Subject: Delivery drone for our rental fleet

Hello,

We rent delivery drones to cafés, pharmacies and hotels, and we need a new quadcopter delivery drone for them. The crews change every week. They land hard on paving, fly in rain and pick the machine up by whatever they can hold. We will take about 100 a year.

It must carry a 5 kg parcel in a box of up to 330 x 200 x 180 mm, loaded and unloaded by hand. The hold must unlock on command and stay locked if the power fails. Our longest route is 8 km, flown in 8 minutes along a set path to a marked pad, with nobody steering. With the full parcel we want 17 minutes in the air.

Our permit ends at 25 kg at take-off, parcel included. The pads are 1.7 m square, and everything that turns must stay inside that. Crews carry the drone through a back door that is 950 mm wide, and they may turn the propellers out of the way first.

We fly over streets. If one motor or its electronics stops, the drone must still come down under control with its parcel. People below should see it at dusk. Crews must be able to lock the motors out before they reach in, and the operator must be able to stop them from a distance.

A drone on the bench earns nothing. One person should swap the battery in under a minute without tools. A dead motor should be changed on site with hand tools in half an hour. Crews will lift one end by whatever handle the battery has, with about 100 N, and the battery must stay in.

Price matters, but days out of service matter more. Think of a solid mid-priced machine, not a showpiece. How and where you make it is up to you.

Regards,
Fleet manager

## Design

## What the flight asks for

My budget is 15 kg empty, but the pieces add up to nearer 17 kg. I therefore size the lift for 22 kg with the parcel: 22.1 x 9.81 = 217 N, or 54 N at each corner.

The two hard limits are the 1.7 m pad and the 950 mm door. The third is the dead motor. On a plain quadcopter, opposite corners must balance. If one corner gives nothing, the opposite one can't help either.

| Rotors, at the limits of pad and door | Ideal hover power | One motor stops |
|---|---|---|
| Four single, 820 mm | 1.4 kW | loses control |
| Eight side by side, two rows of 395 mm | 2.1 kW | flies on |
| **Four pairs, one above the other, 660 mm** | 1.7 kW | flies on |

The pairs win. Larger ones would fit, but 660 mm reaches the flight time with shorter arms. A pair gives 97 N at full power, so all four give 388 N, 1.8 times the laden weight. One rotor alone gives at least half of 97 N, about 48 N. The opposite corner then matches it, and the other two carry (217 - 96) / 2 = 60 N each, well under 97 N.

The rotor centres are 750 mm apart lengthwise and 860 mm across. The axes lean 5 degrees inward.

## Motors and battery

| | Needed | Available |
|---|---|---|
| Torque, laden hover | 1.03 N m upper, 0.84 lower | 1.2 N m rated |
| Torque, full thrust | 1.9 N m | 1.9 N m peak |
| Current at 130 rpm/V | 1.9 / 0.0735 = 26 A | 27 A controller, 30 A fuse |

The motors drive directly, on two 688 bearings each. At 2,900 rpm the shafts take 4 x 1.87 N m x 304 rad/s = 2.3 kW, so I allow 2.7 kW from the battery. A 44.4 V, 22 Ah pack holds 977 Wh. Seventeen minutes use 765 Wh, or 78%.

## Parcel under battery

Battery and parcel could lie end to end on one deck. Balanced when laden, such a drone would be about 46 mm out of balance when empty. I stack them: the battery lies in the body and the parcel in a pod below. A full-length box then sits centred under the rotors.

The tray is 370 mm long and its doorway 234 mm wide, with 197 mm under the locked latch. The rear door drops open to 95 degrees on two cords. A servo turns a steel horn up a ramp in the door's keeper, which draws the door onto its gasket. The horn ends on a flat. A push on the door then runs along the servo's shaft and can't turn it, so the lock needs no power.

## Two Y-shaped arms

Folding arms would need a hinge at the most loaded place, and the door doesn't demand them. Four separate arms would need four roots. Two Y arms need two, and because the right arm is the left one turned round, one pair of moulds serves both.

At full thrust an arm lifts 194 N at 318 mm from its root pins, or 62 N m. Four 4 mm spring pins, in two rows of 24 mm pitch, take 62,000 / 48 = 1.3 kN each, plus 49 N of lift. In the 3 mm arches that is 1,340 / (4 x 3) = 112 MPa of bearing pressure, against a yield of about 190 MPa for 5052-H32. The two arches lead the moment round the battery into the floor.

Carbon laminate would be lighter and stiffer than glass-filled nylon. I give that up for ribs, bosses and screw wells that come out of the mould in one shot. The price is vibration: I estimate arm resonances near 31 and 59 Hz, on either side of hover at 42 to 48 Hz.

## Tips that come apart

A milled bracket carries both motor plates, cools both speed controllers and plugs 32 mm deep into a 35 x 1 tube in the arm. A motor, its plate and its keyed plug come off as one: four cover screws, one plug, two cross screws. Four more screws move the propeller to the new motor. The lower motor's plate also carries the tip's lamp, for dusk, which has a plug of its own. The upper plate is the tip's roof. Foam seals its rim, and four scuppers drain it.

## A battery that crews can abuse

The pack slides in from the rear on two guides, under a leaf spring, into a floating socket. A tongue under the tail hooks into the floor. A lift at the handle would unhook it, so two stiff toes reach under the floor's edge. With 100 N at the handle they take about 104 N together. At worst the load sits 8 mm from the root, and each 40 x 1.8 mm toe sees 52 x 8 / 21.6 = 19 MPa, where printed PA12 breaks at about 45 MPa.

## Landing gear

Each strut is a 6 mm blade, 16.6 mm high where it leaves the saddle. At rest it sees 54 N x 293 mm / 276 mm³ = 57 MPa, and 3 g gives about 172 MPa. On one skid alone that doubles to 344 MPa. 6061-T6 would yield near 275 MPa, 7075-T6 only near 500, so it is 7075-T6. All of it on one foot would be 688 MPa and bend the strut; drop tests must show how much such a landing brings, and whether the strut must get thicker. The load runs through saddle, hoop and hangers to the floor, past the pod's skin.

## What each piece is made of

A hundred drones a year pay for simple forming tools, and for small moulds where one drone takes four pieces. The two arm moulds are large for 200 shots a year each; I accept that for the arm's ribs and wells.

| Pieces | Material | Process, and what it asks |
|---|---|---|
| Body shell, belly, top cover, pod halves, door | ASA | thermoformed; 3 degrees of draft; both pod halves share a tool |
| Arm halves | PA6-GF30 | moulded, painted; 2 mm walls, thin ribs |
| Tip covers; lamp rings | ASA; PC | moulded; no undercuts |
| Tail, grille, baffle, nose band, cheeks, sensor bridge, pull | PA12 | printed; curved shapes without tools |
| Floor, saddle cores, propeller clamps; arches, deck, hoops, tray, door frame and ring, hatch ring, seam strips, cleats | aluminium 6061; 5052 | laser; bent pieces in 5052 |
| Hatch; controller carrier, battery spring; thermal pads | ASA; stainless steel; silicone | laser; the spring is then bent |
| Stringers, struts | aluminium 7075 | laser, drilled; no bends |
| Root fittings, tip brackets, motor plates | aluminium 6061 | milled, anodised |
| Tip tubes; skids, saddles | aluminium 6061; 7075 | sawn, anodised |
| Hangers | aluminium 6061 | turned |
| Battery guides | acetal | laser, tapped |
| Gasket; feet | foam | laser; moulded |
| Circuit boards | FR4 | etched, assembled, varnished |

Motors, propellers, battery, socket, radios, sensors, servo, hinges and buttons are bought.

## Wiring and control

Each controller has its own fused power pair and signal cable, so a fault in one of them costs one rotor. The cables run inside the arms. Two satellite receivers sit out in the arms, and a camera and a range finder look down from the pod's nose.

The flight controller stands on four gel mounts of 0.75 N/mm. With its steel carrier it weighs 113 g and rings at 26 Hz. Without the 75 g carrier it would ring near 45 Hz, right at hover.

A button under the left arm locks the motors out. In flight, the backup radio stops them.

## Assembly and service

Motors go on their plates first, with their plugs soldered at the bench. Tubes, harness and root fittings are laid in the lower arm halves, and the upper halves are bonded on. Controllers, motors and covers then go on the tips. The arms are pinned between the arches, which go on the floor with the power board and deck. Then come the shell from below, the pod, the battery, the top cover and, after a test run, the propellers. Three sealed screws open the top for service.

## Check against the brief

| Target | Verdict |
|---|---|
| 5 kg, 330 x 200 x 180 box | met for the full-size box: 370 x 234 x 197; shorter ones need stops that aren't in the model yet |
| Unlocks on command, locked without power | met; the door is then pulled open by hand |
| 17 minutes laden | 17 by calculation, without the parachute; at 25 kg they take 94% of the pack, so weight must come off; to be tested with it |
| 8 km in 8 minutes, unsteered, to a marked pad | to be tested |
| 25 kg at take-off | about 22 kg without the parachute; to be weighed with it |
| 1.7 m pad | 1,420 x 1,530 swept: fits if it lands square and within 85 mm of the middle; to be tested |
| 950 mm door | met: 845, carried through sideways with the propellers turned across |
| One motor out | thrust suffices; the lone motor runs at up to 1.9 N m, over its rated 1.2, so how long it lasts must be worked out; turning balance to be tested |
| Rain, hard landings, seen at dusk | to be tested |
| Battery in a minute, motor in half an hour | no tools, and hand tools; times to be tested |
| 100 N at the grip | toes hold by calculation, 19 of 45 MPa; their webs to be worked out, whole tail to be tested |
| Picked up by whatever crews can hold | not shown: grips on arms, tips and pod to be worked out and tested |
| Lock-out before reaching in | missed: the button itself sits between the rotors, so the radio must stop them first |
| Remote stop | the backup radio's receiver is fitted, its sender isn't in the model yet; range to be tested |
| 100 a year | met: no mould or forming tool makes over 400 pieces a year, a few days' work |
| Mid price, few days out of service | not costed; pieces, tools and repair times must be added up before release |

Weak spots that stay open:
- The empty mass is about 2 kg over my budget. The drone must be weighed before a parachute is chosen.
- The motors pass through the arm resonance near 31 Hz as they run up, and through the one near 59 Hz in a hard climb, so the first arm gets a tap test. If either lies in the hover range, the arm's ribs must change.

Weak spots that must change:
- A short, heavy parcel needs packing in front and behind, or it sits off the middle and upsets the balance. The tray needs movable stops that centre any box; they aren't in the model yet.
- The lock-out button can't be reached between turning rotors; then only the radio stops them. Each crew needs a hand-held sender whose stop stays latched in the drone until they release it; how to keep it from stopping a drone in flight has to be worked out.
- Battery and power board are single, so a fault there isn't covered. Over streets the drone needs a parachute of at most 25 - 22.1 = 2.9 kg with its own battery, which stops any motors still turning and opens whenever the drone tumbles or falls in flight; the flight time must then be worked out again and its lowest working height tested. With all 2.9 kg, seventeen minutes take 765 x (25 / 22.1)^1.5 = 920 Wh of 977, which leaves hardly any reserve: drone or parachute must get lighter.

The stops, the sender and the parachute aren't in the model that follows. I won't release the drone to your crews until all three are built and tested.

design.py (build123d, millimetres) builds the pieces and their assembly, and ends with product, the parts list, where each made piece names the folder of its shop programs. Its other words: bodies: what moves as one, the first standing still; joins: how the copies of a body hold; joints: a tree, each at 0 in the pose drawn; after: joints that move first; holds_by: the pair that keeps a setting, or hand, or load; flexible: thin and springy; stops: copies that meet at the end of a range; cables: drawn only; order: each copy with the way it comes from, and how far; show: about six seconds of the product at work; comes_out: pulls right out; slack: loose by nature, but captive; slings: cloth or cord fast to two bodies; bends: pressed aside as the other moves; limbs: a latch, tab or flap that bends as part of its piece; carries: the load of its use; yearly: how many are made in a year; spec: the ratings, loads, sizes and flows of such a product; drives: what moves each axis; tools: tool points with their payload; balances: it walks, flies, swims or balances. Part 1 of 4:

FILE: design.py
"""Parcel multirotor: eight propellers in four coaxial pairs on two Y arms, with a cargo pod on skids."""
import math
from functools import cache

from build123d import *


# ---------------------------------------------------------------- layout
ROTOR_X, ROTOR_Y, ROTOR_Z = 375, 430, 545  # middle of each coaxial pair
LEAN = 5  # the rotor axes lean toward the middle
SWEEP = 9.5  # the beams' ends turn outward
DIHEDRAL = 10  # the arms rise from the body
ROOT_Y = 138  # where an arm meets the body
HULL_Z = 490  # seam between body shell and top cover
FLOOR_Z = 395  # top of the frame's floor
POD_Z = 213  # bonded seam between the pod's halves
DRAFT, FORM_DRAFT = 1.5, 3  # of moulded and of formed shells
CLEAR = {2.5: 2.9, 3: 3.4, 4: 4.5, 5: 5.5}  # clearance holes, ISO 273
SINK = {5: 11.3}  # countersink for ISO 10642
PITCH = {2.5: 0.45, 3: 0.5, 4: 0.7, 5: 0.8}
CLINCH = {3: (4.2, 6.3, 1.5), 4: (5.4, 7.9, 2)}  # self-clinching nuts: hole, body, height
BOARD_T, GROMMET_LIP, INSERT_L = 1.6, 2, 8
GLUE = 0.1  # bond line between parts that are moulded or milled
TRIM = 0.15  # a formed shell's trimmed edge stays this far from what it meets

# ---------------------------------------------------------------- motor and propeller
MOTOR_D, MOTOR_H, STATOR_D, MOTOR_BASE_T = 70, 30, 62, 5
MOTOR_PCD, SHAFT_D = 40, 8  # four M4 in the base
SEAT_D, SEAT_H = 32, 2.5  # the propeller's seat on the bell
PROP_PCD, HUB_D, HUB_T, CLAMP_D, CLAMP_T = 23, 34, 4.4, 32, 2
BLADE_EDGE, BLADE_CAMBER = 0.5, 0.04  # land at the leading and trailing edges; rise of the middle line over the chord
# radius, chord, pitch angle, thickness of a 26 x 8.5 inch blade
BLADE_ROWS = [(8, 26, 0, 4.2), (24, 27, 3, 4.2), (42, 34, 12, 4.2), (65, 48, 19, 4.2), (95, 58, 19, 4), (130, 60, 15, 3.8), (170, 56, 11.5, 3.4),
              (210, 49, 9.5, 3), (250, 41, 8, 2.6), (285, 33, 7, 2.2), (312, 25, 6.5, 1.9), (330, 12, 6, 1.5)]
BLADE_LEAD = 0.4  # share of the chord ahead of the blade's axis
ARROW_L, ARROW_W, ARROW_DEEP, BLADE_ARROW = 9, 7, 0.5, 23  # sunk arrows on a blade's top and on the beam show which way the upper rotor turns

# ---------------------------------------------------------------- tip unit: x outboard along the beam, z along the rotor axis
PLATE_Z, PLATE_T, PLATE_D = 43, 3, 70  # motor plate
SEALED_D, RIM_SEAL = 69, 3  # the upper plate has a foam strip round its rim, which the covers squeeze by a third
RAIL_L, RAIL_W, RAIL_H, RAIL_PLAY, RAIL_LEAD = 32, 6, 12.5, 0.06, 0.8  # the plate's two rails straddle the bracket
SPIGOT_D, SPIGOT_BORE, SPIGOT_H, SPIGOT_LEAD = 15.9, 12, 0.8, 0.3  # centres the motor by its bearing bore
DOWEL_D, DOWEL_L, DOWEL_OUT = 3, 8, 2.5  # places each plate along the bracket
CROSS_X, CROSS_Z = 11, 35  # screws through rails and bracket
LEAD_X, LEAD_Y, LEAD_D, LEAD_PITCH, LEAD_SLOT, BUSH_WALL = 10, 21.5, 3.2, 3.3, (12, 7), 1  # the motor's three leads
WEB_W, WEB_T, WEB_BACK, WEB_STEP = 40, 8, -36, 39  # bracket
WEB_WINDOWS = [(2, 0, 20, 14), (-27, 0, 24, 18), (-61, 0, 34, 18)]  # x, z, length, height
TUBE_D, TUBE_WALL, TUBE_X = 35, 1, (-52, -190)  # carries the tip, inside collar and beam
PLUG_D, PLUG_END, PLUG_GROOVE, PLUG_SCREW, PLUG_LEAD = 32.7, -84, 20, -68, 1  # the bracket's end in the tube, grooved on both sides for the leads
TUBE_BOSSES, TUBE_RIBS = (-112, -176), (-102, -122, -144, -166, -186)  # the arm's screws pass through the tube, and its ribs cradle it
TAP_DEPTH = 10
ESC_X, ESC_W, ESC_H, PAD_T = 8, 54, 58, 0.5  # speed controller and its thermal pad
ESC_HOLES = [(14.5, 24.5), (-14.5, -24.5), (30.5, -24.5)]
ESC_MOTOR, ESC_COLUMN, PIN_RELIEF, RELIEF_DEPTH = (-6, 15.5), 8, (13, 6), 2.5  # the motor's socket, the pitch of the half bridges, and the room for the socket's pins
ESC_POWER, ESC_SIGNAL, ESC_LAMP = (22, 0), (20, -13.5), (19.7, 15)
COLLAR_X, BEAM_D = 96, 53  # seam between collar and beam
COLLAR_SEAM_L, COLLAR_SEAM = 62, (0.6, 0.4)  # the seam along each side of the collar: width and depth
TIP_WALL = 1.6
BARREL = [(44, -44), (40, 2), (38, 53)]  # radius, height: an arc
WAIST_D, WINDOW_X, WINDOW_Z, WINDOW_H, WINDOW_R = 57, -21, 2, 55, 9
DRAIN_X, DRAIN_L, DRAIN_W, DRAIN_SLOT, DRAIN_EYE = -73, 28, 10, (19, 3), 5  # pad under the collar, with a drain slot that ends in two round eyes
LEDGE_Z, LEDGE_D = 42, 66  # a ledge backs the foam strip
SCUPPER_X, SCUPPER_Z, SCUPPER = 16, 47.2, (10, 3)  # rain from the upper motor runs off its plate and out of four scuppers, whose sills lie below the plate's top
COVER_WELLS = [(0, WEB_T / 2 + RAIL_W, -CROSS_Z, 2), (-28, WEB_T / 2, 34.5, 2.5)]  # x, y, z and floor of a cover's screws
SPOT_D, SPOT_DEPTH, SPOT_LEAN = 11, 0.6, 6  # round recess in the lower band, about its screw
RING_D, RING_BORE, RING_Z, RING_WALL = 88, 73.4, -60, 1.5  # lamp ring
RING_NIBS, RING_DRAIN = 6, 1.5  # nibs centre it on the motor plate, and holes drain its channel
LAMP_D, LAMP_BORE, LAMP_T, LAMP_PCD, LAMP_PORT = 83, 54, 1, 62, (-31, -9)  # lamp board
WELL_D, WELL_WALL, WELL_FLOOR = 6.4, 1.3, 2  # screw wells of the moulded shells

# ---------------------------------------------------------------- arm: x fore and aft, y outward from the root, z across
ARM_WALL, ROOT_H = 2, 58
ROUND = 0.55  # fullness of a plain round edge
# x and y of the edge, heading of its normal, depth, fullness above and below
BEAM_ROWS = [(0, 307, 90, 48, 0.95, 0.36), (14, 307, 90, 48, 0.95, 0.36), (28, 304, 90, 45.5, 0.9, 0.38), (42, 295.5, 90, 37, 0.72, 0.46), (56, 288, 90, 29.5, 0.6, 0.53),
             (72, 285.5, 91, 26.5), (95, 286.5, 93, 26), (130, 289, 95, 26), (170, 293, 96.5, 26), (210, 298, 98, 25.5), (245, 302.5, 99, 25.5)]
FLARE_ROWS = [(89, -9, 0, 44), (71, 11, 0, 41), (58, 40, 0, 38), (52, 75, 0, 36), (53.5, 108, -10, 35), (62, 135, -27, 33), (79, 158, -41, 31), (103, 179, -52, 29),
              (132, 198, -60, 28), (164, 215, -66, 27), (202, 231, -71, 26), (243, 245.5, -76, 25.5)]
# the triangular opening: height, y of its outer side, y of its point, half width, hollow of its flanks
OPENING_ROWS = [(-1, 232, 168, 69, 0.5), (13, 235, 152, 80, 2), (24, 245, 116, 106, 8), (32, 259, 72, 140, 17)]
LIP_T, LIP_H = 1, 4  # the lower half laps inside the upper one along the seam
ARM_BOSS, BOSS_D = (110, 258), 6  # a screw that closes the arm, each side, and the lower half's boss for it
ARROW_X = -133
RIB_T, RIB_GAP = 1.2, 8  # cross ribs leave the middle free for the harness
ROOT_RIBS = {1: (9, 14, 19, 25, 79), -1: (14, 69, 74, 79, 84)}  # of the upper and the lower half, close where the thrust bears on the fitting
BEAM_RIBS, STEM_RIB, STEM_RIB_L = (110, 165), (13.5, 75), 122  # the stem's ribs lie on the root fitting
GNSS_Y, GNSS_Z, GNSS_D, GNSS_H, GNSS_FLANGE, GNSS_SPAN = 271, 22, 34, 12, 41, 50  # satellite receiver, let into the top of the beam's bulge
ORING_BORE, ORING_CORD, ORING_GROOVE = 36, 1.5, (2.1, 1.15)  # under its flange; width and depth of the groove
FITTING_H, FITTING_WALL, FITTING_SIDE = 32, 2.5, 7  # root fitting
FITTING_ROWS = [(30, -46), (30, 24), (15, 66), (15, 86)]  # half width, y
TOP_SCREW, UNDER_SCREW = (23, 14), (7.5, 79)  # M5 from above, M4 from below; each goes through the fitting into the other half
SIDE_SCREWS = [(y, z) for y in (-38, -16) for z in (-9, 9)]
SIDE_PINS, PIN_D, PIN_L = (-38, -14), 4, 16  # spring pins set the arm's angle and take its moment

# ---------------------------------------------------------------- body: z from the seam
HULL_WALL = 1.5
# x, half width, height above and depth below the seam, fullness (rho of the conic) above and below
HULL_ROWS = [(-276, 8, 3, 12, 0.42, 0.45), (-273, 27, 8, 24, 0.44, 0.48), (-263, 47, 14, 36, 0.46, 0.5), (-246, 64, 22, 52, 0.5, 0.55), (-222, 82, 33, 77, 0.54, 0.64),
             (-198, 96, 41, 98, 0.58, 0.74), (-175, 104, 47, 107, 0.6, 0.79), (-110, 116, 58, 111, 0.54, 0.77), (0, 123, 66, 112, 0.48, 0.74), (80, 117, 62, 112, 0.47, 0.76),
             (140, 103, 52, 110, 0.46, 0.74), (200, 84, 39, 106, 0.45, 0.66), (255, 61, 27, 91, 0.44, 0.56), (290, 41, 17, 70, 0.43, 0.5), (312, 22, 8, 45, 0.42, 0.48), (321, 6, 3, 20, 0.42, 0.45)]
# the fairing of an arm's root: y, half length, height above and below the seam
STUB_ROWS = [(88, 119, 37, 56), (104, 116, 33, 50), (115, 108, 31, 42), (123, 96, 30, 34.5), (130, 87, 29.5, 31), (138, 79.5, 29.3, 29.3), (148, 73, 29.3, 28)]
STUB_DEPTH, SKIRT = 42, 14  # a forming tool runs so far past the seam
TAIL_X, TAIL_GAP = -175, 2
COVER_LAP, COVER_PLAY, HOOD_L = 6, 0.5, 8  # the top cover laps over the shell's rim and over a hood on the tail, so that rain runs off outside
HANDLE_X, HANDLE_L, HANDLE_W, HANDLE_R = -248, 36, 96, 3.5  # finger hole in the tail, and the blend of its edges
BELLY_LINE, BELLY_LAP, BELLY_Z, BOND = -66, 5, -101, 0.2
VENT_X, VENT_D, VENT_PITCH, VENT_GRID = 150, 5, 10, (4, 5)  # air outlets and drains in the belly
GRILLE_Z, GRILLE_W, GRILLE_H, GRILLE_R, GRILLE_T = -51, 82, 29, 12, 1.2  # air inlet under the nose
SLOT_Z, SLOT_L, SLOT_W, SLOT_PITCH, SLOT_COUNT, INLET_D = -53, 17, 4.5, 9, 7, 7  # its slots, and two holes in the shell behind each
# a baffle behind the inlet catches the rain: the air turns up round its lip, and the water leaves by three drains at its foot
BAFFLE_X, BAFFLE_Z, BAFFLE_T, BAFFLE_LAP, BAFFLE_LIP, BAFFLE_DRAINS = 250, -15, 1.2, 12, 10, [(254.5, y) for y in (-10, 0, 10)]
BUTTON_Z, BUTTON_D = -50, 16
COVER_SCREWS = [(-44, 58.5), (44, 58.5), (222, 27)]  # x, height of the seat under each dimple
# the battery's catch: a tongue in the tail's underside hooks into the floor's rear window; it bends below the hook, so a pull draws it tighter;
# its finger pad reaches under the belly, and drops clear of it only when the hook is home
CATCH_ROOT, CATCH_W, CATCH_SLIT, CATCH_TURN = -199, 24, 0.8, 4.8
CATCH_PROFILE = [(-203, -93.5), (-193, -101), (-186, -101), (-181, -107), (-160, -107), (-160, -104.6), (-179, -104.6), (-179, -101), (-169, -94.8), (-154, -94.8),
                 (-154, -97.6), (-152, -97.6), (-146, -93.8), (-146, -92.8), (-153, -91.8), (-170, -91.8), (-181, -98.7), (-192.2, -98.7), (-202, -91.4)]  # x, z
TAIL_SCREWS = [(y, z) for y in (-62, 62) for z in (-62, 6)]
# beside it two stiff toes slide under the floor's rear edge with 0.4 of play, so that a lift at the handle leaves the hook 2.2 deep; a web hangs each on a screw's boss
TOE_Y, TOE_W, TOE_WEB = 42, 40, 2
TOE_PROFILE = [(-186, -100), (-177, -100), (-177, -99.2), (-157, -99.2), (-156, -98.4), (-160, -97.4), (-168, -97.4), (-168, -93), (-174, -93)]  # x, z

# ---------------------------------------------------------------- frame: z from the floor's top
FLOOR_T = 2
FLOOR_ROWS = [(-166, 66), (-128, 90), (-60, 94), (60, 94), (126, 80), (200, 44), (212, 30)]  # x, half width
FLOOR_WINDOWS = [(-112, 0, 84, 72), (-6, 0, 96, 72), (144, 0, 64, 60)]  # x, y, length, width
POST_X, POST_Y = 113, 71  # hangers of the pod
STRINGER_W, STRINGER_T, STRINGER_SCREWS = 15, 6, (-50, 50)
ARCH_T = 3
ARCH_ROWS = [(97, 2 * ARCH_T), (109, 26), (114, 42), (116, 72), (131, 78), (131, 107), (108, 116), (88, 135), (56, 148), (16, 151)]  # y, z
FOOT_X, FOOT_Y, FOOT_W, FOOT_PITCH = 43, 88, 18, 13
WIRE_HOLE, WIRE_HOLE_D = (101, 44), 12
BATTERY_L, BATTERY_W, BATTERY_H, BATTERY_R, BATTERY_X, BATTERY_Z = 238, 174, 117, 10, -46, 7
BATTERY_PLAY, BATTERY_LEAD, GROOVE_MOUTH = 1.5, 2, (40, 4)  # room under the arches; the chamfer round its front; length and flare of its grooves' mouths
GUIDE_Y, GUIDE_W, GUIDE_H, GUIDE_L, GUIDE_PITCH, GUIDE_RAMP = 49, 8, 10, 236, 85, 25
CHEEK_X, CHEEK_Y, CHEEK_H, CHEEK_T, CHEEK_L, CHEEK_FLARE, CHEEK_HOLES = -113, BATTERY_W / 2 + 1, 30, 3, 26, (22, 6), (8, -2.5)  # two cheeks centre the battery as it goes in
SPRING_T, SPRING_W, SPRING_TAB, SPRING_L, SPRING_SHOULDER, SPRING_R, SPRING_SLOPE = 0.6, 30, 20, 38, 29.2, 4, 12  # a leaf between the arches holds it down
SPRING_FREE, SPRING_BITE = 7, 0.3  # free, it is bent so many degrees further: 2 mm, or 35 N
BUFFER_SIZE, BUFFER_GAP, BUFFER_Z = (8, 40, 6), 4, (14, 50)  # foam holds it back against its catch with 15 N, and gives 1.5 more as the hook drops in
DECK_T, DECK_X, DECK_Z, DECK_W, DECK_END = 2, BATTERY_X + BATTERY_L / 2 + BUFFER_GAP, 60, 72, 230
DECK_FEET, DECK_POSTS, DECK_WINDOW = [(DECK_X - 13, y) for y in (-22, 22)], [(200, y) for y in (-26, 26)], (126, 64, 34)  # the window lets a key reach the terminals
SOCKET_Z, SOCKET_W, SOCKET_H, SOCKET_PITCH, SOCKET_FLOAT, ISOLATOR_H = 33, 36, 16, 54, 2, 12  # it floats on two rubber isolators, and follows the battery
POWER_X, POWER_L, POWER_W, POWER_Z, POWER_CORNER = 143, 100, 116, 10, 12
POWER_HOLES = [(x, y) for x in (-44, 44) for y in (-36, 36)]
POWER_SOCKETS = [(x, y) for y in (50, -50) for x in (-33, -21, -9, 3)]  # XT30, pins 5 apart, plus toward the middle
POWER_PLUS, POWER_MINUS, TERMINAL_HOLE, TERMINAL_D, TERMINAL_H = (6, 10), (6, -10), 8, 13, 12
POWER_PORTS = {"signal": [(x, side * y) for side in (1, -1) for x in (14.5, 24) for y in (52.5, 42)], "stop button": [(33, 52.5), (33, 44)], "radio": [(33, -44), (41.5, -45)],
               "power button": [(33, -52.5), (40.3, -52)], "supply": [(25, 32), (25, -32)], "battery": [(-44, 0), (-44, 8.6)], "latch": [(42.5, 45)]}
BOOT_T, BOOT_D, BOOT_H, BOOT_L = 1.2, 17, 20.5, 21  # a silicone cover over each terminal and its lug, shut toward the nose
PILOT_X, PILOT_L, PILOT_W, PILOT_PITCH = 122, 72, 66, 45  # flight controller
# with its steel carrier it weighs 113 g; on four gel mounts of 0.75 N/mm (0.14 sideways) it rings at 26 Hz (11 sideways), under the rotors' 48 to 65 and the blades' 97 to 130
CARRIER_T, CARRIER_POST, STUD_L, GEL_D, GEL_H, GEL_END = 2, 8, 6, 8, 18, 4.5
PILOT_PORTS = {"supply": [(9, 29), (9, -29)], "satellite": [(-9, 29), (-9, -29)], "modem": [(32, 16)], "radio": [(32, -16)], "camera": [(32, 5.3)], "range": [(32, -5.3)],
               "door": [(-32, 6)]}
MODEM_AT, MODEM_SIZE, RADIO_AT, RADIO_SIZE = (180, 15), (32, 36, 12), (180, -20), (32, 24, 10)
MODULE_PITCH = 22
DUCT = (85, -42)  # the pod's cables leave the body here

# ---------------------------------------------------------------- pod: z from its seam
POD_WALL = 1.3
POD_BACK, POD_SEAM = -205, 0.16  # the flat end, and the glue line between the halves
# x, half width at the seam, half height, corner radius
POD_ROWS = [(152, 140, 133, 15), (175, 139.5, 132, 17), (205, 136, 127.5, 23), (252, 126, 116, 38), (302, 102, 91, 48), (332, 70, 62, 44), (348, 39, 35, 30), (355, 6, 5.6, 5)]
_, POD_W, POD_H, POD_R = POD_ROWS[0]
POD_SHEET, DOOR_SHEET = 2, 2.5  # of the hoops, and of door frame and door ring
HOOP_X, HOOP_W, HOOP_TOP, HOOP_EYE, HOOP_EYE_D, SILL = 127, 12, 22, 117, 12, -112.5
TRAY_T, TRAY_W, TRAY_FRONT, TRAY_SIDE, TRAY_LIP = 0.8, 234, 165, 12, (5, 15)  # the tray runs over the door's sill and ends in a lip: length, slope
NECK_D, NECK_L = 10, 1.5  # the hangers' necks and the saddles' spacers pass through the skin, so that their screws clamp only metal
CLEAT_T, CLEAT_L, CLEAT_LEGS, CLEAT_Z = 0.8, 70, (20, 9), 55  # angles bond the door frame to the skin
SENSOR_X, SENSOR_Y, SENSOR_Z, SENSOR_SIZE, SENSOR_PITCH, LENS_D = 290, 13, 78.5, (22, 20, 9), 14, 12  # look straight down from the nose
BRIDGE_L, BRIDGE_W, BRIDGE_T, BRIDGE_LEG = 24, 62, 2.5, 6
STRIP_T, STRIP_W, STRIP_GAP, BAND_T = 0.8, 24, 0.5, 1.2  # strips and a band round the nose back the whole seam, and lap 12 on each half
DOOR_GAP, DOOR_DEPTH, DOOR_CROWN, DOOR_EDGE = 4, 16, 2200, 4
HINGE_Y, HINGE_L, HINGE_W, HINGE_K, HINGE_PIN, HINGE_HOLES = 85, 30, 11, 3.9, 2, [(7, -9), (7, 9)]
HINGE_Z = -POD_H - 0.5
GASKET_T, GASKET_W, GASKET_SILL = 6, 7.5, -122.2  # soft foam, squeezed by a third with 8 kPa
SERVO_Z, SERVO_CASE, SERVO_OFF, SERVO_PITCH, SERVO_POST = 112, (40.6, 19.8), 10.2, (48, 10), 18  # servo of standard size, on four spacers
HORN_Z, HORN_T, HORN_REACH = 15.2, 3, 27  # its outer face stands so far over the servo's ears
KEEPER_Z, KEEPER_W, KEEPER_RAMP, KEEPER_PLAY = 97.5, 62, 5, 0.1
MAGNET_AT, MAGNET_D, MAGNET_T = (-70, 113), 15, 4  # two magnets keep the unlocked door to, within the ramp's reach; 8 N pull it open
STAY_D, STAY_Y, STAY_Z, STAY_SPLAY, STAY_EYE, DOOR_SWING = 1.5, 118, 108, 2.5, 2.5, 95  # two cords from the lintel carry the open door
REED_Y, REED_Z, MAGNET_OFF = 60, 126, 7  # the magnet faces one end of the reed
PULL_X, PULL_Z, PULL_L, PULL_D, CORD_Z = -233, 105, 46, 9, 118
HATCH_X, HATCH_L, HATCH_W, HATCH_R, HATCH_T, HATCH_SEAM = -15, 150, 114, 12, 1.5, 0.5  # flush cover in the floor
HATCH_SCREWS = [(HATCH_X + side * (HATCH_L / 2 - 6), y) for side in (1, -1) for y in (-48, 0, 48)]
LAND_T, LAND_OUT, LAND_IN = 1, 5, 11.5  # the ring behind its seam

# ---------------------------------------------------------------- landing gear
SKID_L, SKID_D, SKID_WALL, SKID_Y, SKID_Z = 808, 22, 1, 423, 20
SLEEVE_L, SLEEVE_D, SLEEVE_BORE, SLEEVE_END, GROOVE_D, GROOVE_W, GROOVE_PITCH = 130, 40, 20, 4, 34, 6, 32
SADDLE_X, SADDLE_L, SADDLE_W, SADDLE_H, SADDLE_WALL, SADDLE_SCREWS = 144, 260, 15, 20, 1.5, (-55, 0, 55)
CORE_L, CORE_H, CORE_T, CORE_SLOT = 139.6, 16.8, 10, (40, 9)  # it reaches from strut to strut
SADDLE_Z = POD_Z - POD_H + POD_WALL - NECK_L - SADDLE_H / 2
STRUT_T, STRUT_H, STRUT_SCREWS, EYE_D, PINCH_Y = 6, 16.6, (80, 120), 32, 17
STRUT_X = SADDLE_X - SADDLE_W / 2 + SADDLE_WALL + STRUT_T / 2


def tan(degrees):
    return math.tan(math.radians(degrees))


def facing(origin, z_dir, x_dir=None):
    return Plane(origin=origin, x_dir=x_dir, z_dir=z_dir).location


def tip_place(fore, left):
    up = Vector(0, 0, 1) - Vector(fore * ROTOR_X, left * ROTOR_Y).normalized() * tan(LEAN)
    across = Vector(-left * tan(SWEEP), fore)
    return facing((fore * ROTOR_X, left * ROTOR_Y, ROTOR_Z), up, across.cross(up))


def spot(place, *point):
    return (place * Pos(*point)).position


def way(place, *direction):
    return spot(place, *direction) - place.position


FLIP, TURN = Rot(180, 0, 0), Rot(0, 0, 180)
TIPS = [tip_place(*s) for s in ((1, 1), (1, -1), (-1, -1), (-1, 1))]
UNITS = [tip * side for tip in TIPS for side in (Pos(), FLIP)]  # upper and lower drive of each tip
CLOCKWISE = (0, 3, 4, 7)  # the units that turn clockwise, seen from above
COLLAR_AT = spot(TIPS[0], -COLLAR_X, 0, 0)
LEFT_ARM = Location((0, ROOT_Y, COLLAR_AT.Z - (COLLAR_AT.Y - ROOT_Y) * tan(DIHEDRAL)), (DIHEDRAL, 0, 0))
ARMS = [LEFT_ARM, TURN * LEFT_ARM]
TIPS_ON_ARM = [LEFT_ARM.inverse() * TIPS[k] for k in (0, 3)]
BEAM_END = spot(TIPS_ON_ARM[0], -COLLAR_X, 0, 0)
HULL, FRAME, POD = Pos(0, 0, HULL_Z), Pos(0, 0, FLOOR_Z), Pos(0, 0, POD_Z)
POSTS = [(x, y) for x in (POST_X, -POST_X) for y in (POST_Y, -POST_Y)]
LOW, HIGH = (Align.CENTER, Align.CENTER, Align.MIN), (Align.CENTER, Align.CENTER, Align.MAX)


# ================================================================ shared shapes
def even(rows, count):
    """Rows at even steps on smooth curves through the given ones."""
    steps = [math.hypot(b[0] - a[0], max(abs(v - u) for u, v in zip(a[1:3], b[1:3]))) for a, b in zip(rows, rows[1:])]
    rates = [[(v - u) / h for u, v in zip(a, b)] for a, b, h in zip(rows, rows[1:], steps)]
    slopes = [rates[0], *([2 * p * q / (p + q) if p * q > 0 else 0 for p, q in zip(a, b)] for a, b in zip(rates, rates[1:])), rates[-1]]
    out = []
    for i in range(count):
        s, k = i * sum(steps) / (count - 1), 0
        while k < len(steps) - 1 and s > steps[k]:
            s, k = s - steps[k], k + 1
        t, h = s / steps[k], steps[k]
        out.append([(1 + 2 * t) * (1 - t) ** 2 * a + t * (1 - t) ** 2 * h * p + t * t * (3 - 2 * t) * b + t * t * (t - 1) * h * q
                    for a, b, p, q in zip(rows[k], rows[k + 1], slopes[k], slopes[k + 1])])
    return out


def inset(rows, wall, sizes):
    """The rows of a body one wall smaller; the given number of sizes follows each row's station."""
    out = []
    for k, row in enumerate(rows):
        a, b = rows[max(k - 1, 0)], rows[min(k + 1, len(rows) - 1)]
        slopes = [(b[i] - a[i]) / (b[0] - a[0]) for i in range(1, sizes + 1)]
        shift = wall * slopes[0] / math.hypot(1, slopes[0])
        out.append((row[0] + shift, *(size + s * shift - wall * math.hypot(1, s) for size, s in zip(row[1:], slopes)), *row[sizes + 1:]))
    return out


def slab(z0, z1, place=Pos()):
    """All that lies between two heights."""
    return place * Solid.make_box(2000, 2000, z1 - z0, Plane((-1000, -1000, z0)))


def cone(place, d, height, draft=0.5):
    """A boss or core pin that widens from its end."""
    return place * Solid.make_cone(d / 2, d / 2 + height * tan(draft), height)


def flange(start, along, toward, width, t, straight, angle=90, corner=3, radius=None):
    """A bend, of inner radius t if none is given, and the leg after it; start lies on the sheet's outer face."""
    r = radius or t
    with BuildPart() as part:
        with BuildSketch():
            with BuildLine():
                outer, inner = CenterArc((0, r + t), r + t, -90, angle), CenterArc((0, r + t), r, -90, angle)
                leg = (outer % 1) * straight
                Polyline(outer @ 1, outer @ 1 + leg, inner @ 1 + leg, inner @ 1)
                Line(outer @ 0, inner @ 0)
            make_face()
        extrude(amount=width / 2, both=True)
        fillet(part.faces().sort_by(Axis((0, 0, 0), leg))[-1].edges().sort_by(SortBy.LENGTH)[:2], corner)
    return facing(start, Vector(along).cross(Vector(toward)), along) * part.part


# ================================================================ propeller
def arrow(place):
    """A sunk arrowhead that points along y; its floor lies on z = 0."""
    corners = [(-ARROW_W / 2, -ARROW_L / 2, 0), (ARROW_W / 2, -ARROW_L / 2, 0), (0, ARROW_L / 2, 0)]
    return place * Solid.extrude(Face(Wire.make_polygon(corners)), (0, 0, 5))


def blade_section(r, chord, pitch, thick, hand):
    lead, run = BLADE_LEAD * chord, (0, 0.04, 0.12, 0.28, 0.5, 0.75, 1)
    crown, camber = (0, 0.45, 0.8, 1, 0.9, 0.55, 0), BLADE_CAMBER * chord * (pitch > 5)
    sides = [[(r, hand * (lead - chord * u), (lead - chord * u) * tan(pitch) + 4 * u * (1 - u) * camber + side * (BLADE_EDGE + (thick - BLADE_EDGE) * c) / 2) for u, c in zip(run, crown)]
             for side in (1, -1)]
    return Wire([Edge.make_spline([Vector(p) for p in side], parameters=run) for side in sides] + [Edge.make_line(sides[0][k], sides[1][k]) for k in (0, -1)])


def propeller(hand):
    with BuildPart() as part:
        Cylinder(HUB_D / 2, HUB_T)
        with PolarLocations(0, 2):
            add(Solid.make_loft([blade_section(*row, hand) for row in BLADE_ROWS]))
        Hole(SHAFT_D / 2 + 0.02)
        with PolarLocations(PROP_PCD / 2, 4, 45):
            Hole(CLEAR[3] / 2)
        add(arrow(Location((BLADE_ARROW, 0, HUB_T / 2 - 2 * ARROW_DEEP), 90 - 90 * hand)), mode=Mode.SUBTRACT)
    return part.part


def make_propeller_anticlockwise():
    return propeller(1)


def make_propeller_clockwise():
    return propeller(-1)


def make_propeller_clamp():
    with BuildPart() as part:
        with BuildSketch():
            Circle(CLAMP_D / 2)
            Circle(SHAFT_D / 2 + 0.15, mode=Mode.SUBTRACT)
            with PolarLocations(PROP_PCD / 2, 4, 45):
                Circle(CLEAR[3] / 2, mode=Mode.SUBTRACT)
        extrude(amount=CLAMP_T)
    return part.part


# ================================================================ tip unit
def bracket_outline():
    """The web, and the plug seen from the side; y is the tip's z."""
    half, plug = WEB_W / 2, PLUG_D / 2
    side = [(half, PLATE_Z - 1), (half - 1, PLATE_Z), (1 - half, PLATE_Z), (PLATE_Z - WEB_STEP - half - 7, WEB_STEP), (WEB_BACK + 3, WEB_STEP), (WEB_BACK, WEB_STEP - 3),
            (WEB_BACK, plug), (PLUG_END, plug)]
    with BuildSketch() as outline:
        Polygon(*side, *[(x, -y) for x, y in side[::-1]], align=None)
        fillet(outline.vertices().filter_by(lambda v: v.X == side[3][0]), 6)
        for x, z, length, height in WEB_WINDOWS:
            with Locations((x, z)):
                RectangleRounded(length, height, 4.5, mode=Mode.SUBTRACT)
    return outline.sketch


WEB_THREADS = [(-x, side * z) for x, z in ESC_HOLES for side in (1, -1)]
WEB_RELIEF = (-ESC_MOTOR[0], -ESC_MOTOR[1])


def make_tip_bracket():
    """Carries both motor plates, cools both speed controllers, and plugs into the tip's tube"""
    with BuildPart() as part:
        with Locations(facing((WEB_BACK, 0, 0), (-1, 0, 0))):
            Cylinder(PLUG_D / 2, WEB_BACK - PLUG_END, align=LOW)
        chamfer(part.edges().sort_by(Axis.X)[0], PLUG_LEAD)
        with Locations((0, 0, WEB_T / 2), Pos(0, 0, -WEB_T / 2) * FLIP):
            Box(-3 * PLUG_END, PLUG_GROOVE, PLUG_D, align=LOW, mode=Mode.SUBTRACT)
        with Locations((WEB_BACK, 0, 0)):
            Box(2 * WEB_W, 2 * PLATE_Z, WEB_T, align=(Align.MIN, Align.CENTER, Align.CENTER))
        extrude(bracket_outline(), amount=PLUG_D, both=True, mode=Mode.INTERSECT)
        with GridLocations(2 * CROSS_X, 2 * CROSS_Z, 2, 2):
            Hole(CLEAR[3] / 2)
        with Locations(*WEB_THREADS):
            Hole(2.5 / 2)
        with BuildSketch(Plane.XY.offset(WEB_T / 2), Plane(FLIP).offset(WEB_T / 2)):
            with Locations(WEB_RELIEF):
                SlotOverall(*PIN_RELIEF)
        extrude(amount=-RELIEF_DEPTH, mode=Mode.SUBTRACT)
        with Locations((COVER_WELLS[1][0], COVER_WELLS[1][2])):
            Hole(3 / 2)
        with Locations(*[facing((0, side * PLATE_Z, 0), (0, side, 0)) for side in (1, -1)]):
            Hole(DOWEL_D / 2, DOWEL_L - DOWEL_OUT + 1)
        with Locations(facing((PLUG_SCREW, 0, 0), (0, 1, 0))):
            Hole(4 / 2)
    return part.part


def tube_holes(hand):
    """Place and size of the holes for the plug's screws and for the arm's bosses, which stand square to the arm."""
    up = way(TIPS_ON_ARM[hand < 0].inverse(), 0, 0, 1)
    return ([(facing((PLUG_SCREW, 0, 0), (0, 0, side)), CLEAR[4]) for side in (1, -1)]
            + [(facing((x, 0, 0), up * side), d + 0.7) for x in TUBE_BOSSES for side, d in ((1, WELL_D + 2 * WELL_WALL), (-1, BOSS_D))])


def tip_tube(hand):
    with BuildPart() as part:
        with BuildSketch(Plane.YZ.offset(TUBE_X[0])):
            Circle(TUBE_D / 2)
            Circle(TUBE_D / 2 - TUBE_WALL, mode=Mode.SUBTRACT)
        extrude(amount=TUBE_X[1] - TUBE_X[0])
        for place, d in tube_holes(hand):
            with Locations(place):
                Cylinder(d / 2, TUBE_D, align=LOW, mode=Mode.SUBTRACT)
    return part.part


def make_tip_tube_a():
    return tip_tube(1)


def make_tip_tube_b():
    return tip_tube(-1)


def motor_plate(lower):
    """The motor stands on z = PLATE_T, the rails hang below z = 0. The lower plate carries lamp and covers; the upper one is the tip's roof, and has no spare hole"""
    with BuildPart() as part:
        with BuildSketch():
            Circle((PLATE_D if lower else SEALED_D) / 2)
            Circle(DOWEL_D / 2 + 0.05, mode=Mode.SUBTRACT)
            with PolarLocations(MOTOR_PCD / 2, 4, 45):
                Circle(CLEAR[4] / 2, mode=Mode.SUBTRACT)
            if lower:
                with PolarLocations(LAMP_PCD / 2, 3):
                    Circle(2.5 / 2, mode=Mode.SUBTRACT)
            with Locations((LEAD_X, LEAD_Y)):
                SlotOverall(*LEAD_SLOT, mode=Mode.SUBTRACT)
        extrude(amount=PLATE_T)
        with BuildSketch(Plane.XY.offset(PLATE_T)):
            Circle(SPIGOT_D / 2)
            Circle(SPIGOT_BORE / 2, mode=Mode.SUBTRACT)
        extrude(amount=SPIGOT_H)
        chamfer(part.faces().sort_by(Axis.Z)[-1].outer_wire().edges(), SPIGOT_LEAD)
        with Locations(*[(0, side * (WEB_T + RAIL_W + RAIL_PLAY) / 2) for side in (1, -1)]):
            Box(RAIL_L, RAIL_W - RAIL_PLAY, RAIL_H, align=HIGH)
        chamfer(part.edges().group_by(Axis.Z)[0].sort_by_distance((0, 0, 0))[:2], RAIL_LEAD)
        face = WEB_T / 2 + RAIL_W
        with Locations(*[facing((x, face, CROSS_Z - PLATE_Z), (0, 1, 0)) for x in (-CROSS_X, CROSS_X, *[0] * lower)]):
            Hole(3 / 2, 2 * face)
        with Locations(*[facing((x, -face, CROSS_Z - PLATE_Z), (0, -1, 0)) for x in (-CROSS_X, CROSS_X)]):
            Hole(CLEAR[3] / 2, face)  # the screws come from the side that has no leads
    return part.part


def make_motor_plate():
    return motor_plate(False)


def make_lower_motor_plate():
    return motor_plate(True)


def tip_window(grow):
    """What the waist takes out of the barrel."""
    with BuildPart() as part:
        for y in (-3, 50):
            with BuildSketch(Plane.XZ.offset(-y)):
                more = grow + y * tan(3)
                with Locations((WINDOW_X - more, WINDOW_Z)):
                    RectangleRounded(100, WINDOW_H + 2 * more, WINDOW_R + more, align=(Align.MIN, Align.CENTER))
        loft()
        Cylinder(WAIST_D / 2 - grow, 200, rotation=(0, 0, -90), mode=Mode.SUBTRACT)
    return part.part


@cache
def tip_body(wall):
    """Barrel and collar; with a wall, the room inside them. Whole, but shaped on the +y side only."""
    def beyond(point, x, z):
        return slab(0, 20, facing(point, (x, tan(0.7), z)))  # end faces have draft too

    rows, along = [(r - wall, z) for r, z in BARREL], facing((0, 0, 0), (-1, 0, 0), (0, -1, 0))
    with BuildPart() as part:
        with BuildSketch(Plane.YZ):
            with BuildLine():
                flank = ThreePointArc(*[(-r, z) for r, z in rows])
                Polyline(flank @ 0, (0, rows[0][1]), (0, rows[-1][1]), flank @ 1)
            make_face()
        revolve(axis=Axis.Z)
        add(along * Solid.make_cylinder(BEAM_D / 2 - wall, COLLAR_X) - beyond((0.2 + wall - COLLAR_X, 0, 0), -1, 0))
        fillet([e for e in part.edges(Select.NEW) if e.length > BEAM_D], 4 + wall / 2)
        add(tip_window(wall), mode=Mode.SUBTRACT)
        if wall:
            add(along * Solid.make_cylinder(TUBE_D / 2 + 0.15, COLLAR_X + 1))  # the collar's end wall sits on the tube
        else:
            add([beyond((0, 0, BARREL[0][1]), 0, -1), beyond((0, 0, BARREL[-1][1]), 0, 1)], mode=Mode.SUBTRACT)
    return part.part


@cache
def tip_cover_forms():
    """The outside and the inside of the cover on the +y side."""
    seats = [(facing((x, y, z), (0, 1, 0)), floor) for x, y, z, floor in COVER_WELLS]
    drain = facing((DRAIN_X, 0, 1 - BEAM_D / 2), (0, 0, -1), (1, 0, 0))
    with BuildPart() as outside:
        add(tip_body(0))
        with BuildSketch(Plane(drain)):
            SlotOverall(DRAIN_L, DRAIN_W)
        extrude(amount=1.8)
        add(wedge(facing((COLLAR_SEAM_L / 2 - COLLAR_X, BEAM_D / 2 - COLLAR_SEAM[1], 0), (0, 1, 0), (1, 0, 0)), COLLAR_SEAM_L, COLLAR_SEAM[0], 3, 15), mode=Mode.SUBTRACT)
        band, _ = max(tip_body(0).find_intersection_points(Axis(seats[0][0])), key=lambda hit: hit[0].Y)
        add(cone(facing(band - (0, SPOT_DEPTH, 0), (0, 1, tan(SPOT_LEAN))), SPOT_D, 3, 15), mode=Mode.SUBTRACT)
        for seat, floor in seats:
            add(cone(seat * Pos(0, 0, floor), WELL_D, 40), mode=Mode.SUBTRACT)
            with Locations(seat * Pos(0, 0, floor)):
                Hole(CLEAR[3] / 2, floor)
    with BuildPart() as ledge:
        add(wedge(facing((0, -1, LEDGE_Z), (0, 1, 0), (1, 0, 0)), 90, 1, 45, 0.55))
        Hole(LEDGE_D / 2)
    with BuildPart() as inside:
        add(tip_body(TIP_WALL))
        with BuildSketch(Plane(drain).offset(-3)):
            Rectangle(*DRAIN_SLOT)
            with GridLocations(DRAIN_SLOT[0], 0, 2, 1):
                Circle(DRAIN_EYE / 2)
        extrude(amount=4.8)
        with BuildSketch(Plane.XZ.offset(-45)):
            with Locations(*pair(SCUPPER_X, SCUPPER_Z)):
                SlotOverall(*SCUPPER)
        extrude(amount=20)
        add([ledge.part, *(cone(seat, WELL_D + 2 * WELL_WALL, 40) for seat, _ in seats)], mode=Mode.SUBTRACT)
    return outside.part, inside.part


@cache
def make_tip_cover_a():
    outside, inside = tip_cover_forms()
    with BuildPart() as part:
        add(outside)
        add(inside, mode=Mode.SUBTRACT)
        split(bisect_by=Plane.XZ, keep=Keep.BOTTOM)
    return part.part


def make_tip_cover_b():
    with BuildPart() as part:
        mirror(make_tip_cover_a(), Plane.XZ)
    return part.part


def make_lamp_ring():
    """A channel of clear plastic round the lower motor; z = 0 lies on the motor plate."""
    out, bore, w, low = RING_D / 2, RING_BORE / 2, RING_WALL, RING_Z + PLATE_Z
    rim, lean = BARREL[0][1] + PLATE_Z - 0.2, 0.25
    with BuildPart() as part:
        with BuildSketch(Plane.XZ) as section:
            Polygon((LAMP_BORE / 2 + 1.5, 0), (bore - lean, 0), (bore, low), (out - lean, low), (out, rim), (out - w, rim), (out - w - lean, low + w), (bore + w, low + w),
                    (bore + w - lean, w), (LAMP_BORE / 2 + 1.5, w), align=None)
            fillet(section.vertices().group_by(Axis.Y)[0], 2)
            fillet(section.vertices().filter_by(lambda v: abs(v.Y - low - w) < 0.01), 0.6)
        revolve(axis=Axis.Z)
        with BuildPart(mode=Mode.PRIVATE) as nib:
            with BuildSketch(Plane.XZ):
                Polygon((PLATE_D / 2 + 0.1, 0), (PLATE_D / 2 + 0.15, -1.5), (PLATE_D / 2 + 0.9, -2.5), (bore + w / 2, -2.5), (bore + w / 2, 0), align=None)
            extrude(amount=w / 2, both=True)
        with PolarLocations(0, RING_NIBS):
            add(nib.part)
        with PolarLocations(LAMP_PCD / 2, 3):
            Hole(CLEAR[2.5] / 2)
        with PolarLocations((bore + out) / 2, 4, 45):
            Hole(RING_DRAIN / 2)
    return part.part


def make_lamp_board():
    with BuildPart() as part:
        with BuildSketch():
            Circle(LAMP_D / 2)
            Circle(LAMP_BORE / 2, mode=Mode.SUBTRACT)
            with PolarLocations(LAMP_PCD / 2, 3):
                Circle(2.7 / 2, mode=Mode.SUBTRACT)
        extrude(amount=LAMP_T)
    return part.part


def card(length, width, corner, t, holes, d, x=0):
    with BuildPart() as part:
        with BuildSketch():
            with Locations((x, 0)):
                RectangleRounded(length, width, corner)
            with Locations(*holes):
                Circle(d / 2, mode=Mode.SUBTRACT)
        extrude(amount=t)
    return part.part


def make_speed_controller():
    with BuildPart() as part:
        add(card(ESC_W, ESC_H, 2, BOARD_T, ESC_HOLES, 2.7, ESC_X))
        for x, pitch, d in XT30_FLAT_PINS:
            with Locations((ESC_POWER[0] + x, ESC_POWER[1])):
                with GridLocations(0, pitch, 1, 2):
                    Hole(d / 2)
        with Locations(*ESC_PHASES):
            Hole(MR30_HOLE / 2)
    return part.part


def make_thermal_pad():
    x, y, length, height = WEB_WINDOWS[1]
    with BuildPart() as part:
        add(card(ESC_W, ESC_H, 2, PAD_T, ESC_HOLES, 3, ESC_X))
        with BuildSketch():
            with Locations((-x, y)):
                RectangleRounded(length, height, 4.5)  # clears the pins of the power socket
            with Locations(ESC_MOTOR):
                SlotOverall(*PIN_RELIEF)
        extrude(amount=PAD_T, mode=Mode.SUBTRACT)
    return part.part


# ================================================================ arm
def rim(side, wall, mirrored, x, y, heading, depth, above=ROUND, below=ROUND):
    """A section of the arm's rounded edge, from its flat top (side 1) or bottom (-1) to just past the parting."""
    out = Vector(mirrored * math.cos(math.radians(heading)), math.sin(math.radians(heading)))
    ridge, taper = Vector(mirrored * x, y) - out * depth, (BEAM_D - ROOT_H) / 2 / BEAM_END.Y
    high, full = ROOT_H / 2 + taper * ridge.Y - wall, above if side > 0 else below
    crest, edge, up = ridge + (0, 0, side * high), ridge + out * (depth - wall) - (0, 0, side), Vector(0, 0, side)
    return Wire([Edge.make_bezier(crest, crest + (out + up * out.Y * taper) * full * (depth - wall), edge + (up - out * tan(DRAFT)) * full * high, edge)])


def collar_rows(side):
    along, across = Vector(1, 0).rotate(Axis.Z, SWEEP), Vector(0, side).rotate(Axis.Z, SWEEP)
    return [(*tuple(BEAM_END + along * past + across * BEAM_D / 2)[:2], SWEEP + 90 * side, BEAM_D / 2 - 0.5) for past in (0, 20)]


def along_edges(section):
    """Sections along the beam's outer edge and along each flare."""
    beam, flare = BEAM_ROWS + collar_rows(1), FLARE_ROWS + collar_rows(-1)
    return [[section(-1, *row) for row in beam[:0:-1]] + [section(1, *row) for row in beam], *([section(m, *row) for row in flare] for m in (1, -1))]


@cache
def arm_body(side, wall):
    """Half an arm: the beam's outer edge and the two flares are lofted, and knitted to flat decks and ends."""
    rims = along_edges(lambda *row: rim(side, wall, *row))
    flanks = [face for sections in rims for face in Shell.make_loft(sections).faces()]
    ends = [(rims[0][-1], rims[1][-1]), (rims[0][0], rims[2][-1]), (rims[1][0], rims[2][0])]
    links = [[Edge.make_line(a @ t, b @ t) for a, b in ends] for t in (0, 1)]
    runs = [e for face in flanks for e in face.edges() if e.length > 200]
    decks = [Face(Wire([e for e in runs if (abs((e @ 0.5).Z) > 5) == top] + lines)) for top, lines in zip((True, False), links)]
    caps = [Face(Wire([*a.edges(), *b.edges(), top, bottom])) for (a, b), top, bottom in zip(ends, *links)]
    return Solid(Shell(flanks + decks + caps)).fix()


def arm_opening(side, grow):
    sections = []
    for z, outer, point, half, hollow in OPENING_ROWS:
        with BuildSketch(Plane.XY.offset(side * (z - grow * min(0.7, 0.3 + z / 40)))) as section:
            with BuildLine():
                for k in (1, -1):
                    SagittaArc((0, point), (k * half, outer), k * hollow)
                Line((half, outer), (-half, outer))
            make_face()
            fillet(section.vertices().sort_by(Axis.Y)[0], 9)
            fillet(section.vertices().group_by(Axis.Y)[-1], 2.5)
            if grow:
                offset(amount=grow)
        sections.append(section.sketch.face().outer_wire())
    return Solid.make_loft(sections)


def wedge(place, length, width, depth, draft):
    """A rib, or the seat in one: length along x, its narrow face on z = 0, widening toward +z."""
    wide = width / 2 + depth * tan(draft)
    corners = [(-length / 2, -width / 2, 0), (-length / 2, width / 2, 0), (-length / 2, wide, depth), (-length / 2, -wide, depth)]
    return place * Solid.extrude(Face(Wire.make_polygon(corners)), (length, 0, 0))


def receiver_seat(grow):
    """The recess for the receiver's flange and its two ears."""
    with BuildPart() as part:
        add(cone(Pos(0, GNSS_Y, GNSS_Z - grow), GNSS_FLANGE + 1 + 2 * grow, 10, DRAFT))
        with BuildSketch(Plane.XY.offset(GNSS_Z - grow)):
            with Locations((0, GNSS_Y)):
                SlotCenterToCenter(GNSS_SPAN, 9 + 2 * grow)
        extrude(amount=10, taper=-DRAFT)
    return part.part


def arm_ends(short=0):
    """What lies beyond the body's fairing and the two collars."""
    return [slab(-short, 100, LEFT_ARM.inverse() * facing((0, ROOT_Y + 0.3, 0), (0, -1, 0)))] + [slab(-short, 100, tip * facing((-COLLAR_X, 0, 0), (1, 0, 0))) for tip in TIPS_ON_ARM]


def lip_section(mirrored, x, y, heading, *shape):
    out, wall = Vector(mirrored * math.cos(math.radians(heading)), math.sin(math.radians(heading))), rim(1, ARM_WALL + BOND + LIP_T, mirrored, x, y, heading, *shape)
    top, deep = wall @ (1 - (LIP_H + 1) / wall.length), Vector(0, 0, 5 * LIP_H)
    foot = top - deep - out * deep.Z * tan(DRAFT)
    return Wire.make_polygon([top, top + out * 3 * ARM_WALL, foot + out * 3 * ARM_WALL, foot])


@cache
def lip_bands():
    """What the lip is cut from; below the seam it runs out into the wall."""
    return [Solid.make_loft(sections) - arm_ends(2) for sections in along_edges(lip_section)]


@cache
def arm_lips():
    return [band.split(Plane.XY) & arm_body(1, ARM_WALL + BOND) for band in lip_bands()]


def tube_seat(tip, side):
    """The room that the tube takes out of one half's ribs, open toward the seam."""
    r = TUBE_D / 2 + GLUE
    with BuildPart() as part:
        with BuildSketch(Plane(spot(tip, -COLLAR_X, 0, 0), way(tip, 1, 0, 0).cross(Vector(0, 0, side)), way(tip, 1, 0, 0))):
            Circle(r)
            Polygon((-r + 0.05, 0), (r - 0.05, 0), (r + 0.5, r), (-r - 0.5, r), align=None)
        extrude(amount=TUBE_X[1] + COLLAR_X - 5)
    return part.part


def pair(x, y):
    return [(x, y), (-x, y)]


ARM_SCREWS = pair(*ARM_BOSS) + [tuple(spot(tip, x, 0, 0))[:2] for tip in TIPS_ON_ARM for x in TUBE_BOSSES]
ROOT_SEAT = FITTING_H / 2 + GLUE

@cache
def arm_forms(side):
    """The outside and the inside of the upper (1) or lower (-1) half, before its ends are trimmed."""
    def at(x, y, z, heading=0):
        return facing((x, y, side * z), (0, 0, side), Vector(1, 0).rotate(Axis.Z, heading))

    (root_d, root_screw, size), (_, insert, thread) = [(10.5, TOP_SCREW, 5), (8.2, UNDER_SCREW, 4)][::side]
    with BuildPart() as webs:  # ribs and bosses
        for tip in TIPS_ON_ARM:
            for x, y, _ in (spot(tip, station, 0, 0) for station in TUBE_RIBS):
                add(wedge(at(x, y, LIP_H + 1 if side > 0 else 1, 90 + math.copysign(SWEEP, x)), 70, RIB_T, 26, 0.55))
            add(tube_seat(tip, side), mode=Mode.SUBTRACT)
        for y in ROOT_RIBS[side]:
            add(wedge(at(0, y, RIB_GAP), 160, RIB_T, 20, 0.6))
        for y, half in ((TOP_SCREW[1], FITTING_ROWS[0][0]), (UNDER_SCREW[1], FITTING_ROWS[-1][0])):
            add(wedge(at(0, y, ROOT_SEAT, 90) * FLIP, 30, 2 * half + 0.3, 10, 3), mode=Mode.SUBTRACT)
        for x, y in pair(*root_screw):
            add(cone(at(x, y, ROOT_SEAT), root_d + 2 * WELL_WALL, 16))
        for x, y in pair(*insert):
            add(cone(at(x, y, ROOT_SEAT), 2 * thread + 1.5, 16))
        for x, y in pair(*STEM_RIB):
            add(wedge(at(x, y, ROOT_SEAT, 90), STEM_RIB_L, RIB_T, 16, 0.6))
        for x, y in pair(*insert):
            add(at(x, y, ROOT_SEAT) * Solid.make_cylinder((thread + 1) / 2, INSERT_L + 1.5), mode=Mode.SUBTRACT)
        for x in BEAM_RIBS:
            for m in (1, -1):
                add(wedge(at(m * x, 245, RIB_GAP + 4, 90), 140, RIB_T, 20, 0.6))
        for x, y in ARM_SCREWS:
            add(cone(at(x, y, 0), WELL_D + 2 * WELL_WALL if side > 0 else BOSS_D, 30))
        if side > 0:
            add(receiver_seat(ARM_WALL))
            for x, y in pair(GNSS_SPAN / 2, GNSS_Y):
                add(cone(at(x, y, GNSS_Z - 10), 5.8, 9))
        else:
            for x, y in ARM_SCREWS:
                add(cone(at(x, y, 23) * FLIP, 2.05, 23), mode=Mode.SUBTRACT)
    with BuildPart() as inside:
        add(arm_body(side, ARM_WALL))
        add(arm_opening(side, ARM_WALL), mode=Mode.SUBTRACT)
        if side < 0:
            add(lip_bands(), mode=Mode.SUBTRACT)
        add(webs.part, mode=Mode.SUBTRACT)
    with BuildPart() as outside:
        add(arm_body(side, 0))
        add(arm_opening(side, 0), mode=Mode.SUBTRACT)
        for x, y in pair(*root_screw):
            add(cone(at(x, y, ROOT_SEAT + WELL_FLOOR), root_d, 16), mode=Mode.SUBTRACT)
            with Locations(at(x, y, ROOT_SEAT + WELL_FLOOR)):
                Hole(CLEAR[size] / 2, WELL_FLOOR)
        if side > 0:
            add([receiver_seat(0), cone(at(0, GNSS_Y, GNSS_Z - ARM_WALL), GNSS_D + 1, ARM_WALL)], mode=Mode.SUBTRACT)
            for x, y in pair(GNSS_SPAN / 2, GNSS_Y):
                add(cone(at(x, y, GNSS_Z - 8.5), 2.3, 8.5), mode=Mode.SUBTRACT)
            for x, y in ARM_SCREWS:
                add(cone(at(x, y, WELL_FLOOR), WELL_D, 30), mode=Mode.SUBTRACT)
                with Locations(at(x, y, WELL_FLOOR)):
                    Hole(3.2 / 2, WELL_FLOOR)
            for x, y, _ in (spot(tip, ARROW_X, 0, 0) for tip in TIPS_ON_ARM):
                add(arrow(at(x, y, BEAM_D / 2 - ARROW_DEEP, math.copysign(SWEEP, x))), mode=Mode.SUBTRACT)
    return outside.part, inside.part


def arm_half(side):
    outside, inside = arm_forms(side)
    with BuildPart() as part:
        add(outside)
        add(inside, mode=Mode.SUBTRACT)
        add(arm_ends(), mode=Mode.SUBTRACT)
        split(bisect_by=Plane.XY, keep=Keep.TOP if side > 0 else Keep.BOTTOM)
        for lip in arm_lips() if side < 0 else ():
            add(lip)
    return part.part


def make_arm_upper():
    return arm_half(1)


def make_arm_lower():
    return arm_half(-1)


def fitting_window():
    (half, back), (_, knee), (slim, neck), _ = FITTING_ROWS
    thick, boss, w = half - FITTING_SIDE, TOP_SCREW[0] - 5.5, FITTING_WALL
    side = [(thick, back + w), (thick, -6), (boss, 4), (boss, knee), (slim - w, neck - 16), (slim - w, UNDER_SCREW[1] - 6)]
    with BuildSketch() as window:
        Polygon(*side, *[(-x, y) for x, y in side[::-1]], align=None)
        fillet(window.vertices(), 5.5)
    return window.sketch


def make_root_fitting():
    """A frame between the arches, whose other end is bonded and bolted between the arm's halves"""
    with BuildPart() as part:
        with BuildSketch() as outline:
            Polygon(*FITTING_ROWS, *[(-x, y) for x, y in FITTING_ROWS[::-1]], align=None)
            fillet(outline.vertices().group_by(Axis.Y)[1] + outline.vertices().group_by(Axis.Y)[2], 20)
            chamfer(outline.vertices().group_by(Axis.Y)[-1], 1)
            add(fitting_window(), mode=Mode.SUBTRACT)
            for screw, size in ((TOP_SCREW, 5), (UNDER_SCREW, 4)):
                with Locations(*pair(*screw)):
                    Circle(CLEAR[size] / 2, mode=Mode.SUBTRACT)
        extrude(amount=FITTING_H / 2, both=True)
        with Locations(*[facing((m * FITTING_ROWS[0][0], y, z), (m, 0, 0)) for m in (1, -1) for y, z in SIDE_SCREWS]):
            Hole(4 / 2, FITTING_SIDE + 1)
        with Locations(*[facing((m * FITTING_ROWS[0][0], y, 0), (m, 0, 0)) for m in (1, -1) for y in SIDE_PINS]):
            Hole(PIN_D / 2, PIN_L)
    return part.part


# ================================================================ body
def conic(x, half, high, rho, base=0.0):
    """A quarter of the body's section, from its widest line to its crown."""
    lean = min(abs(high - base) * tan(FORM_DRAFT), 0.4 * abs(half))
    return Edge.make_bezier((x, half, base), (x, half - math.copysign(lean, half), high), (x, 0, high), weights=[1, rho / (1 - rho), 1])


def hull_rows(wall):
    return inset(even(HULL_ROWS, 40), wall, 3)


@cache
def hull_body(side, wall):
    """The body above (1) or below (-1) the seam, with a skirt past it."""
    sections = []
    for x, half, up, down, above, below in hull_rows(wall):
        if x > TAIL_X - 20:
            high, rho, base = (up, above, -0.5) if side > 0 else (-down, below, 0.5)
            hem = half + SKIRT * tan(FORM_DRAFT)
            skirt = Wire.make_polygon([(x, half, base), (x, hem, base - SKIRT * side), (x, -hem, base - SKIRT * side), (x, -half, base)], close=False)
            sections.append(Wire([conic(x, half, high, rho, base), conic(x, -half, high, rho, base), *skirt.edges()]))
    return Solid.make_loft(sections)


@cache
def stub_body(side, wall):
    sections = []
    for y, half, up, down in inset(even(STUB_ROWS, 9), wall, 3):
        high, ridge = side * (up if side > 0 else down), half + wall - STUB_DEPTH
        hem = half + (SKIRT - 7) * tan(FORM_DRAFT)
        skirt = Wire.make_polygon([(half, y, -7 * side), (hem, y, -SKIRT * side), (-hem, y, -SKIRT * side), (-half, y, -7 * side)], close=False)
        edges = [Edge.make_line((ridge, y, high), (-ridge, y, high)), *skirt.edges()]
        for m in (1, -1):
            edges.append(Edge.make_bezier((m * ridge, y, high), (m * (ridge + ROUND * (half - ridge)), y, high), (m * (half - 0.6), y, 0.5 * high), (m * half, y, -7 * side)))
        sections.append(Wire(edges))
    return Solid.make_loft(sections)


@cache
def faired_body(side, wall):
    with BuildPart() as part:
        add(hull_body(side, wall))
        with PolarLocations(0, 2):
            add(stub_body(side, wall))
    return part.part


@cache
def cover_body(wall):
    with BuildPart() as part:
        add(faired_body(1, wall - HULL_WALL - COVER_PLAY))
        for x, z in COVER_SCREWS:
            add(cone(Pos(x, 0, z + HULL_WALL - wall), 10 + wall, 15, 45), mode=Mode.SUBTRACT)
    return part.part


def hull_limits(z0, z1):
    return Solid.make_box(600, 2 * ROOT_Y, z1 - z0, Plane((TAIL_X, -ROOT_Y, z0)))


@cache
def button_places():
    point, normal = max(hull_body(-1, 0).find_intersection_points(Axis((0, 0, BUTTON_Z), (0, 1, 0))), key=lambda hit: hit[0].Y)
    return [turn * facing(point, (0, normal.Y, normal.Z), (1, 0, 0)) for turn in (TURN, Pos())]


def make_top_cover():
    with BuildPart() as part:
        add(cover_body(0))
        add(hull_limits(-COVER_LAP, 100), mode=Mode.INTERSECT)
        add(cover_body(HULL_WALL), mode=Mode.SUBTRACT)
        with Locations(*[(x, 0, 0) for x, _ in COVER_SCREWS]):
            Hole(CLEAR[3] / 2)
    return part.part


NOSE = Plane.YZ.offset(HULL_ROWS[-1][0] + 5)
INLETS = [(at.position.X, SLOT_Z + at.position.Y) for at in GridLocations(SLOT_PITCH, SLOT_PITCH, SLOT_COUNT, 2).local_locations]


def make_grille():
    with BuildPart() as part:
        with BuildSketch(NOSE):
            with Locations((0, GRILLE_Z)):
                RectangleRounded(GRILLE_W, GRILLE_H, GRILLE_R)
            with Locations((0, SLOT_Z)):
                with GridLocations(SLOT_PITCH, 0, SLOT_COUNT, 1):
                    SlotOverall(SLOT_L, SLOT_W, rotation=90, mode=Mode.SUBTRACT)
        extrude(amount=-GRILLE_W)
        add(hull_body(-1, -BOND - GRILLE_T), mode=Mode.INTERSECT)
        add(hull_body(-1, -BOND), mode=Mode.SUBTRACT)
    return part.part


def make_body_shell():
    with BuildPart() as part:
        add(faired_body(-1, 0))
        add(hull_limits(BELLY_LINE, -TRIM), mode=Mode.INTERSECT)
        add(faired_body(-1, HULL_WALL), mode=Mode.SUBTRACT)
        with Locations(*button_places()):
            Cylinder(BUTTON_D / 2 + 0.25, 12, mode=Mode.SUBTRACT)
        with BuildSketch(NOSE):
            with Locations(*INLETS):
                Circle(INLET_D / 2)
        extrude(amount=-GRILLE_W, mode=Mode.SUBTRACT)
    return part.part
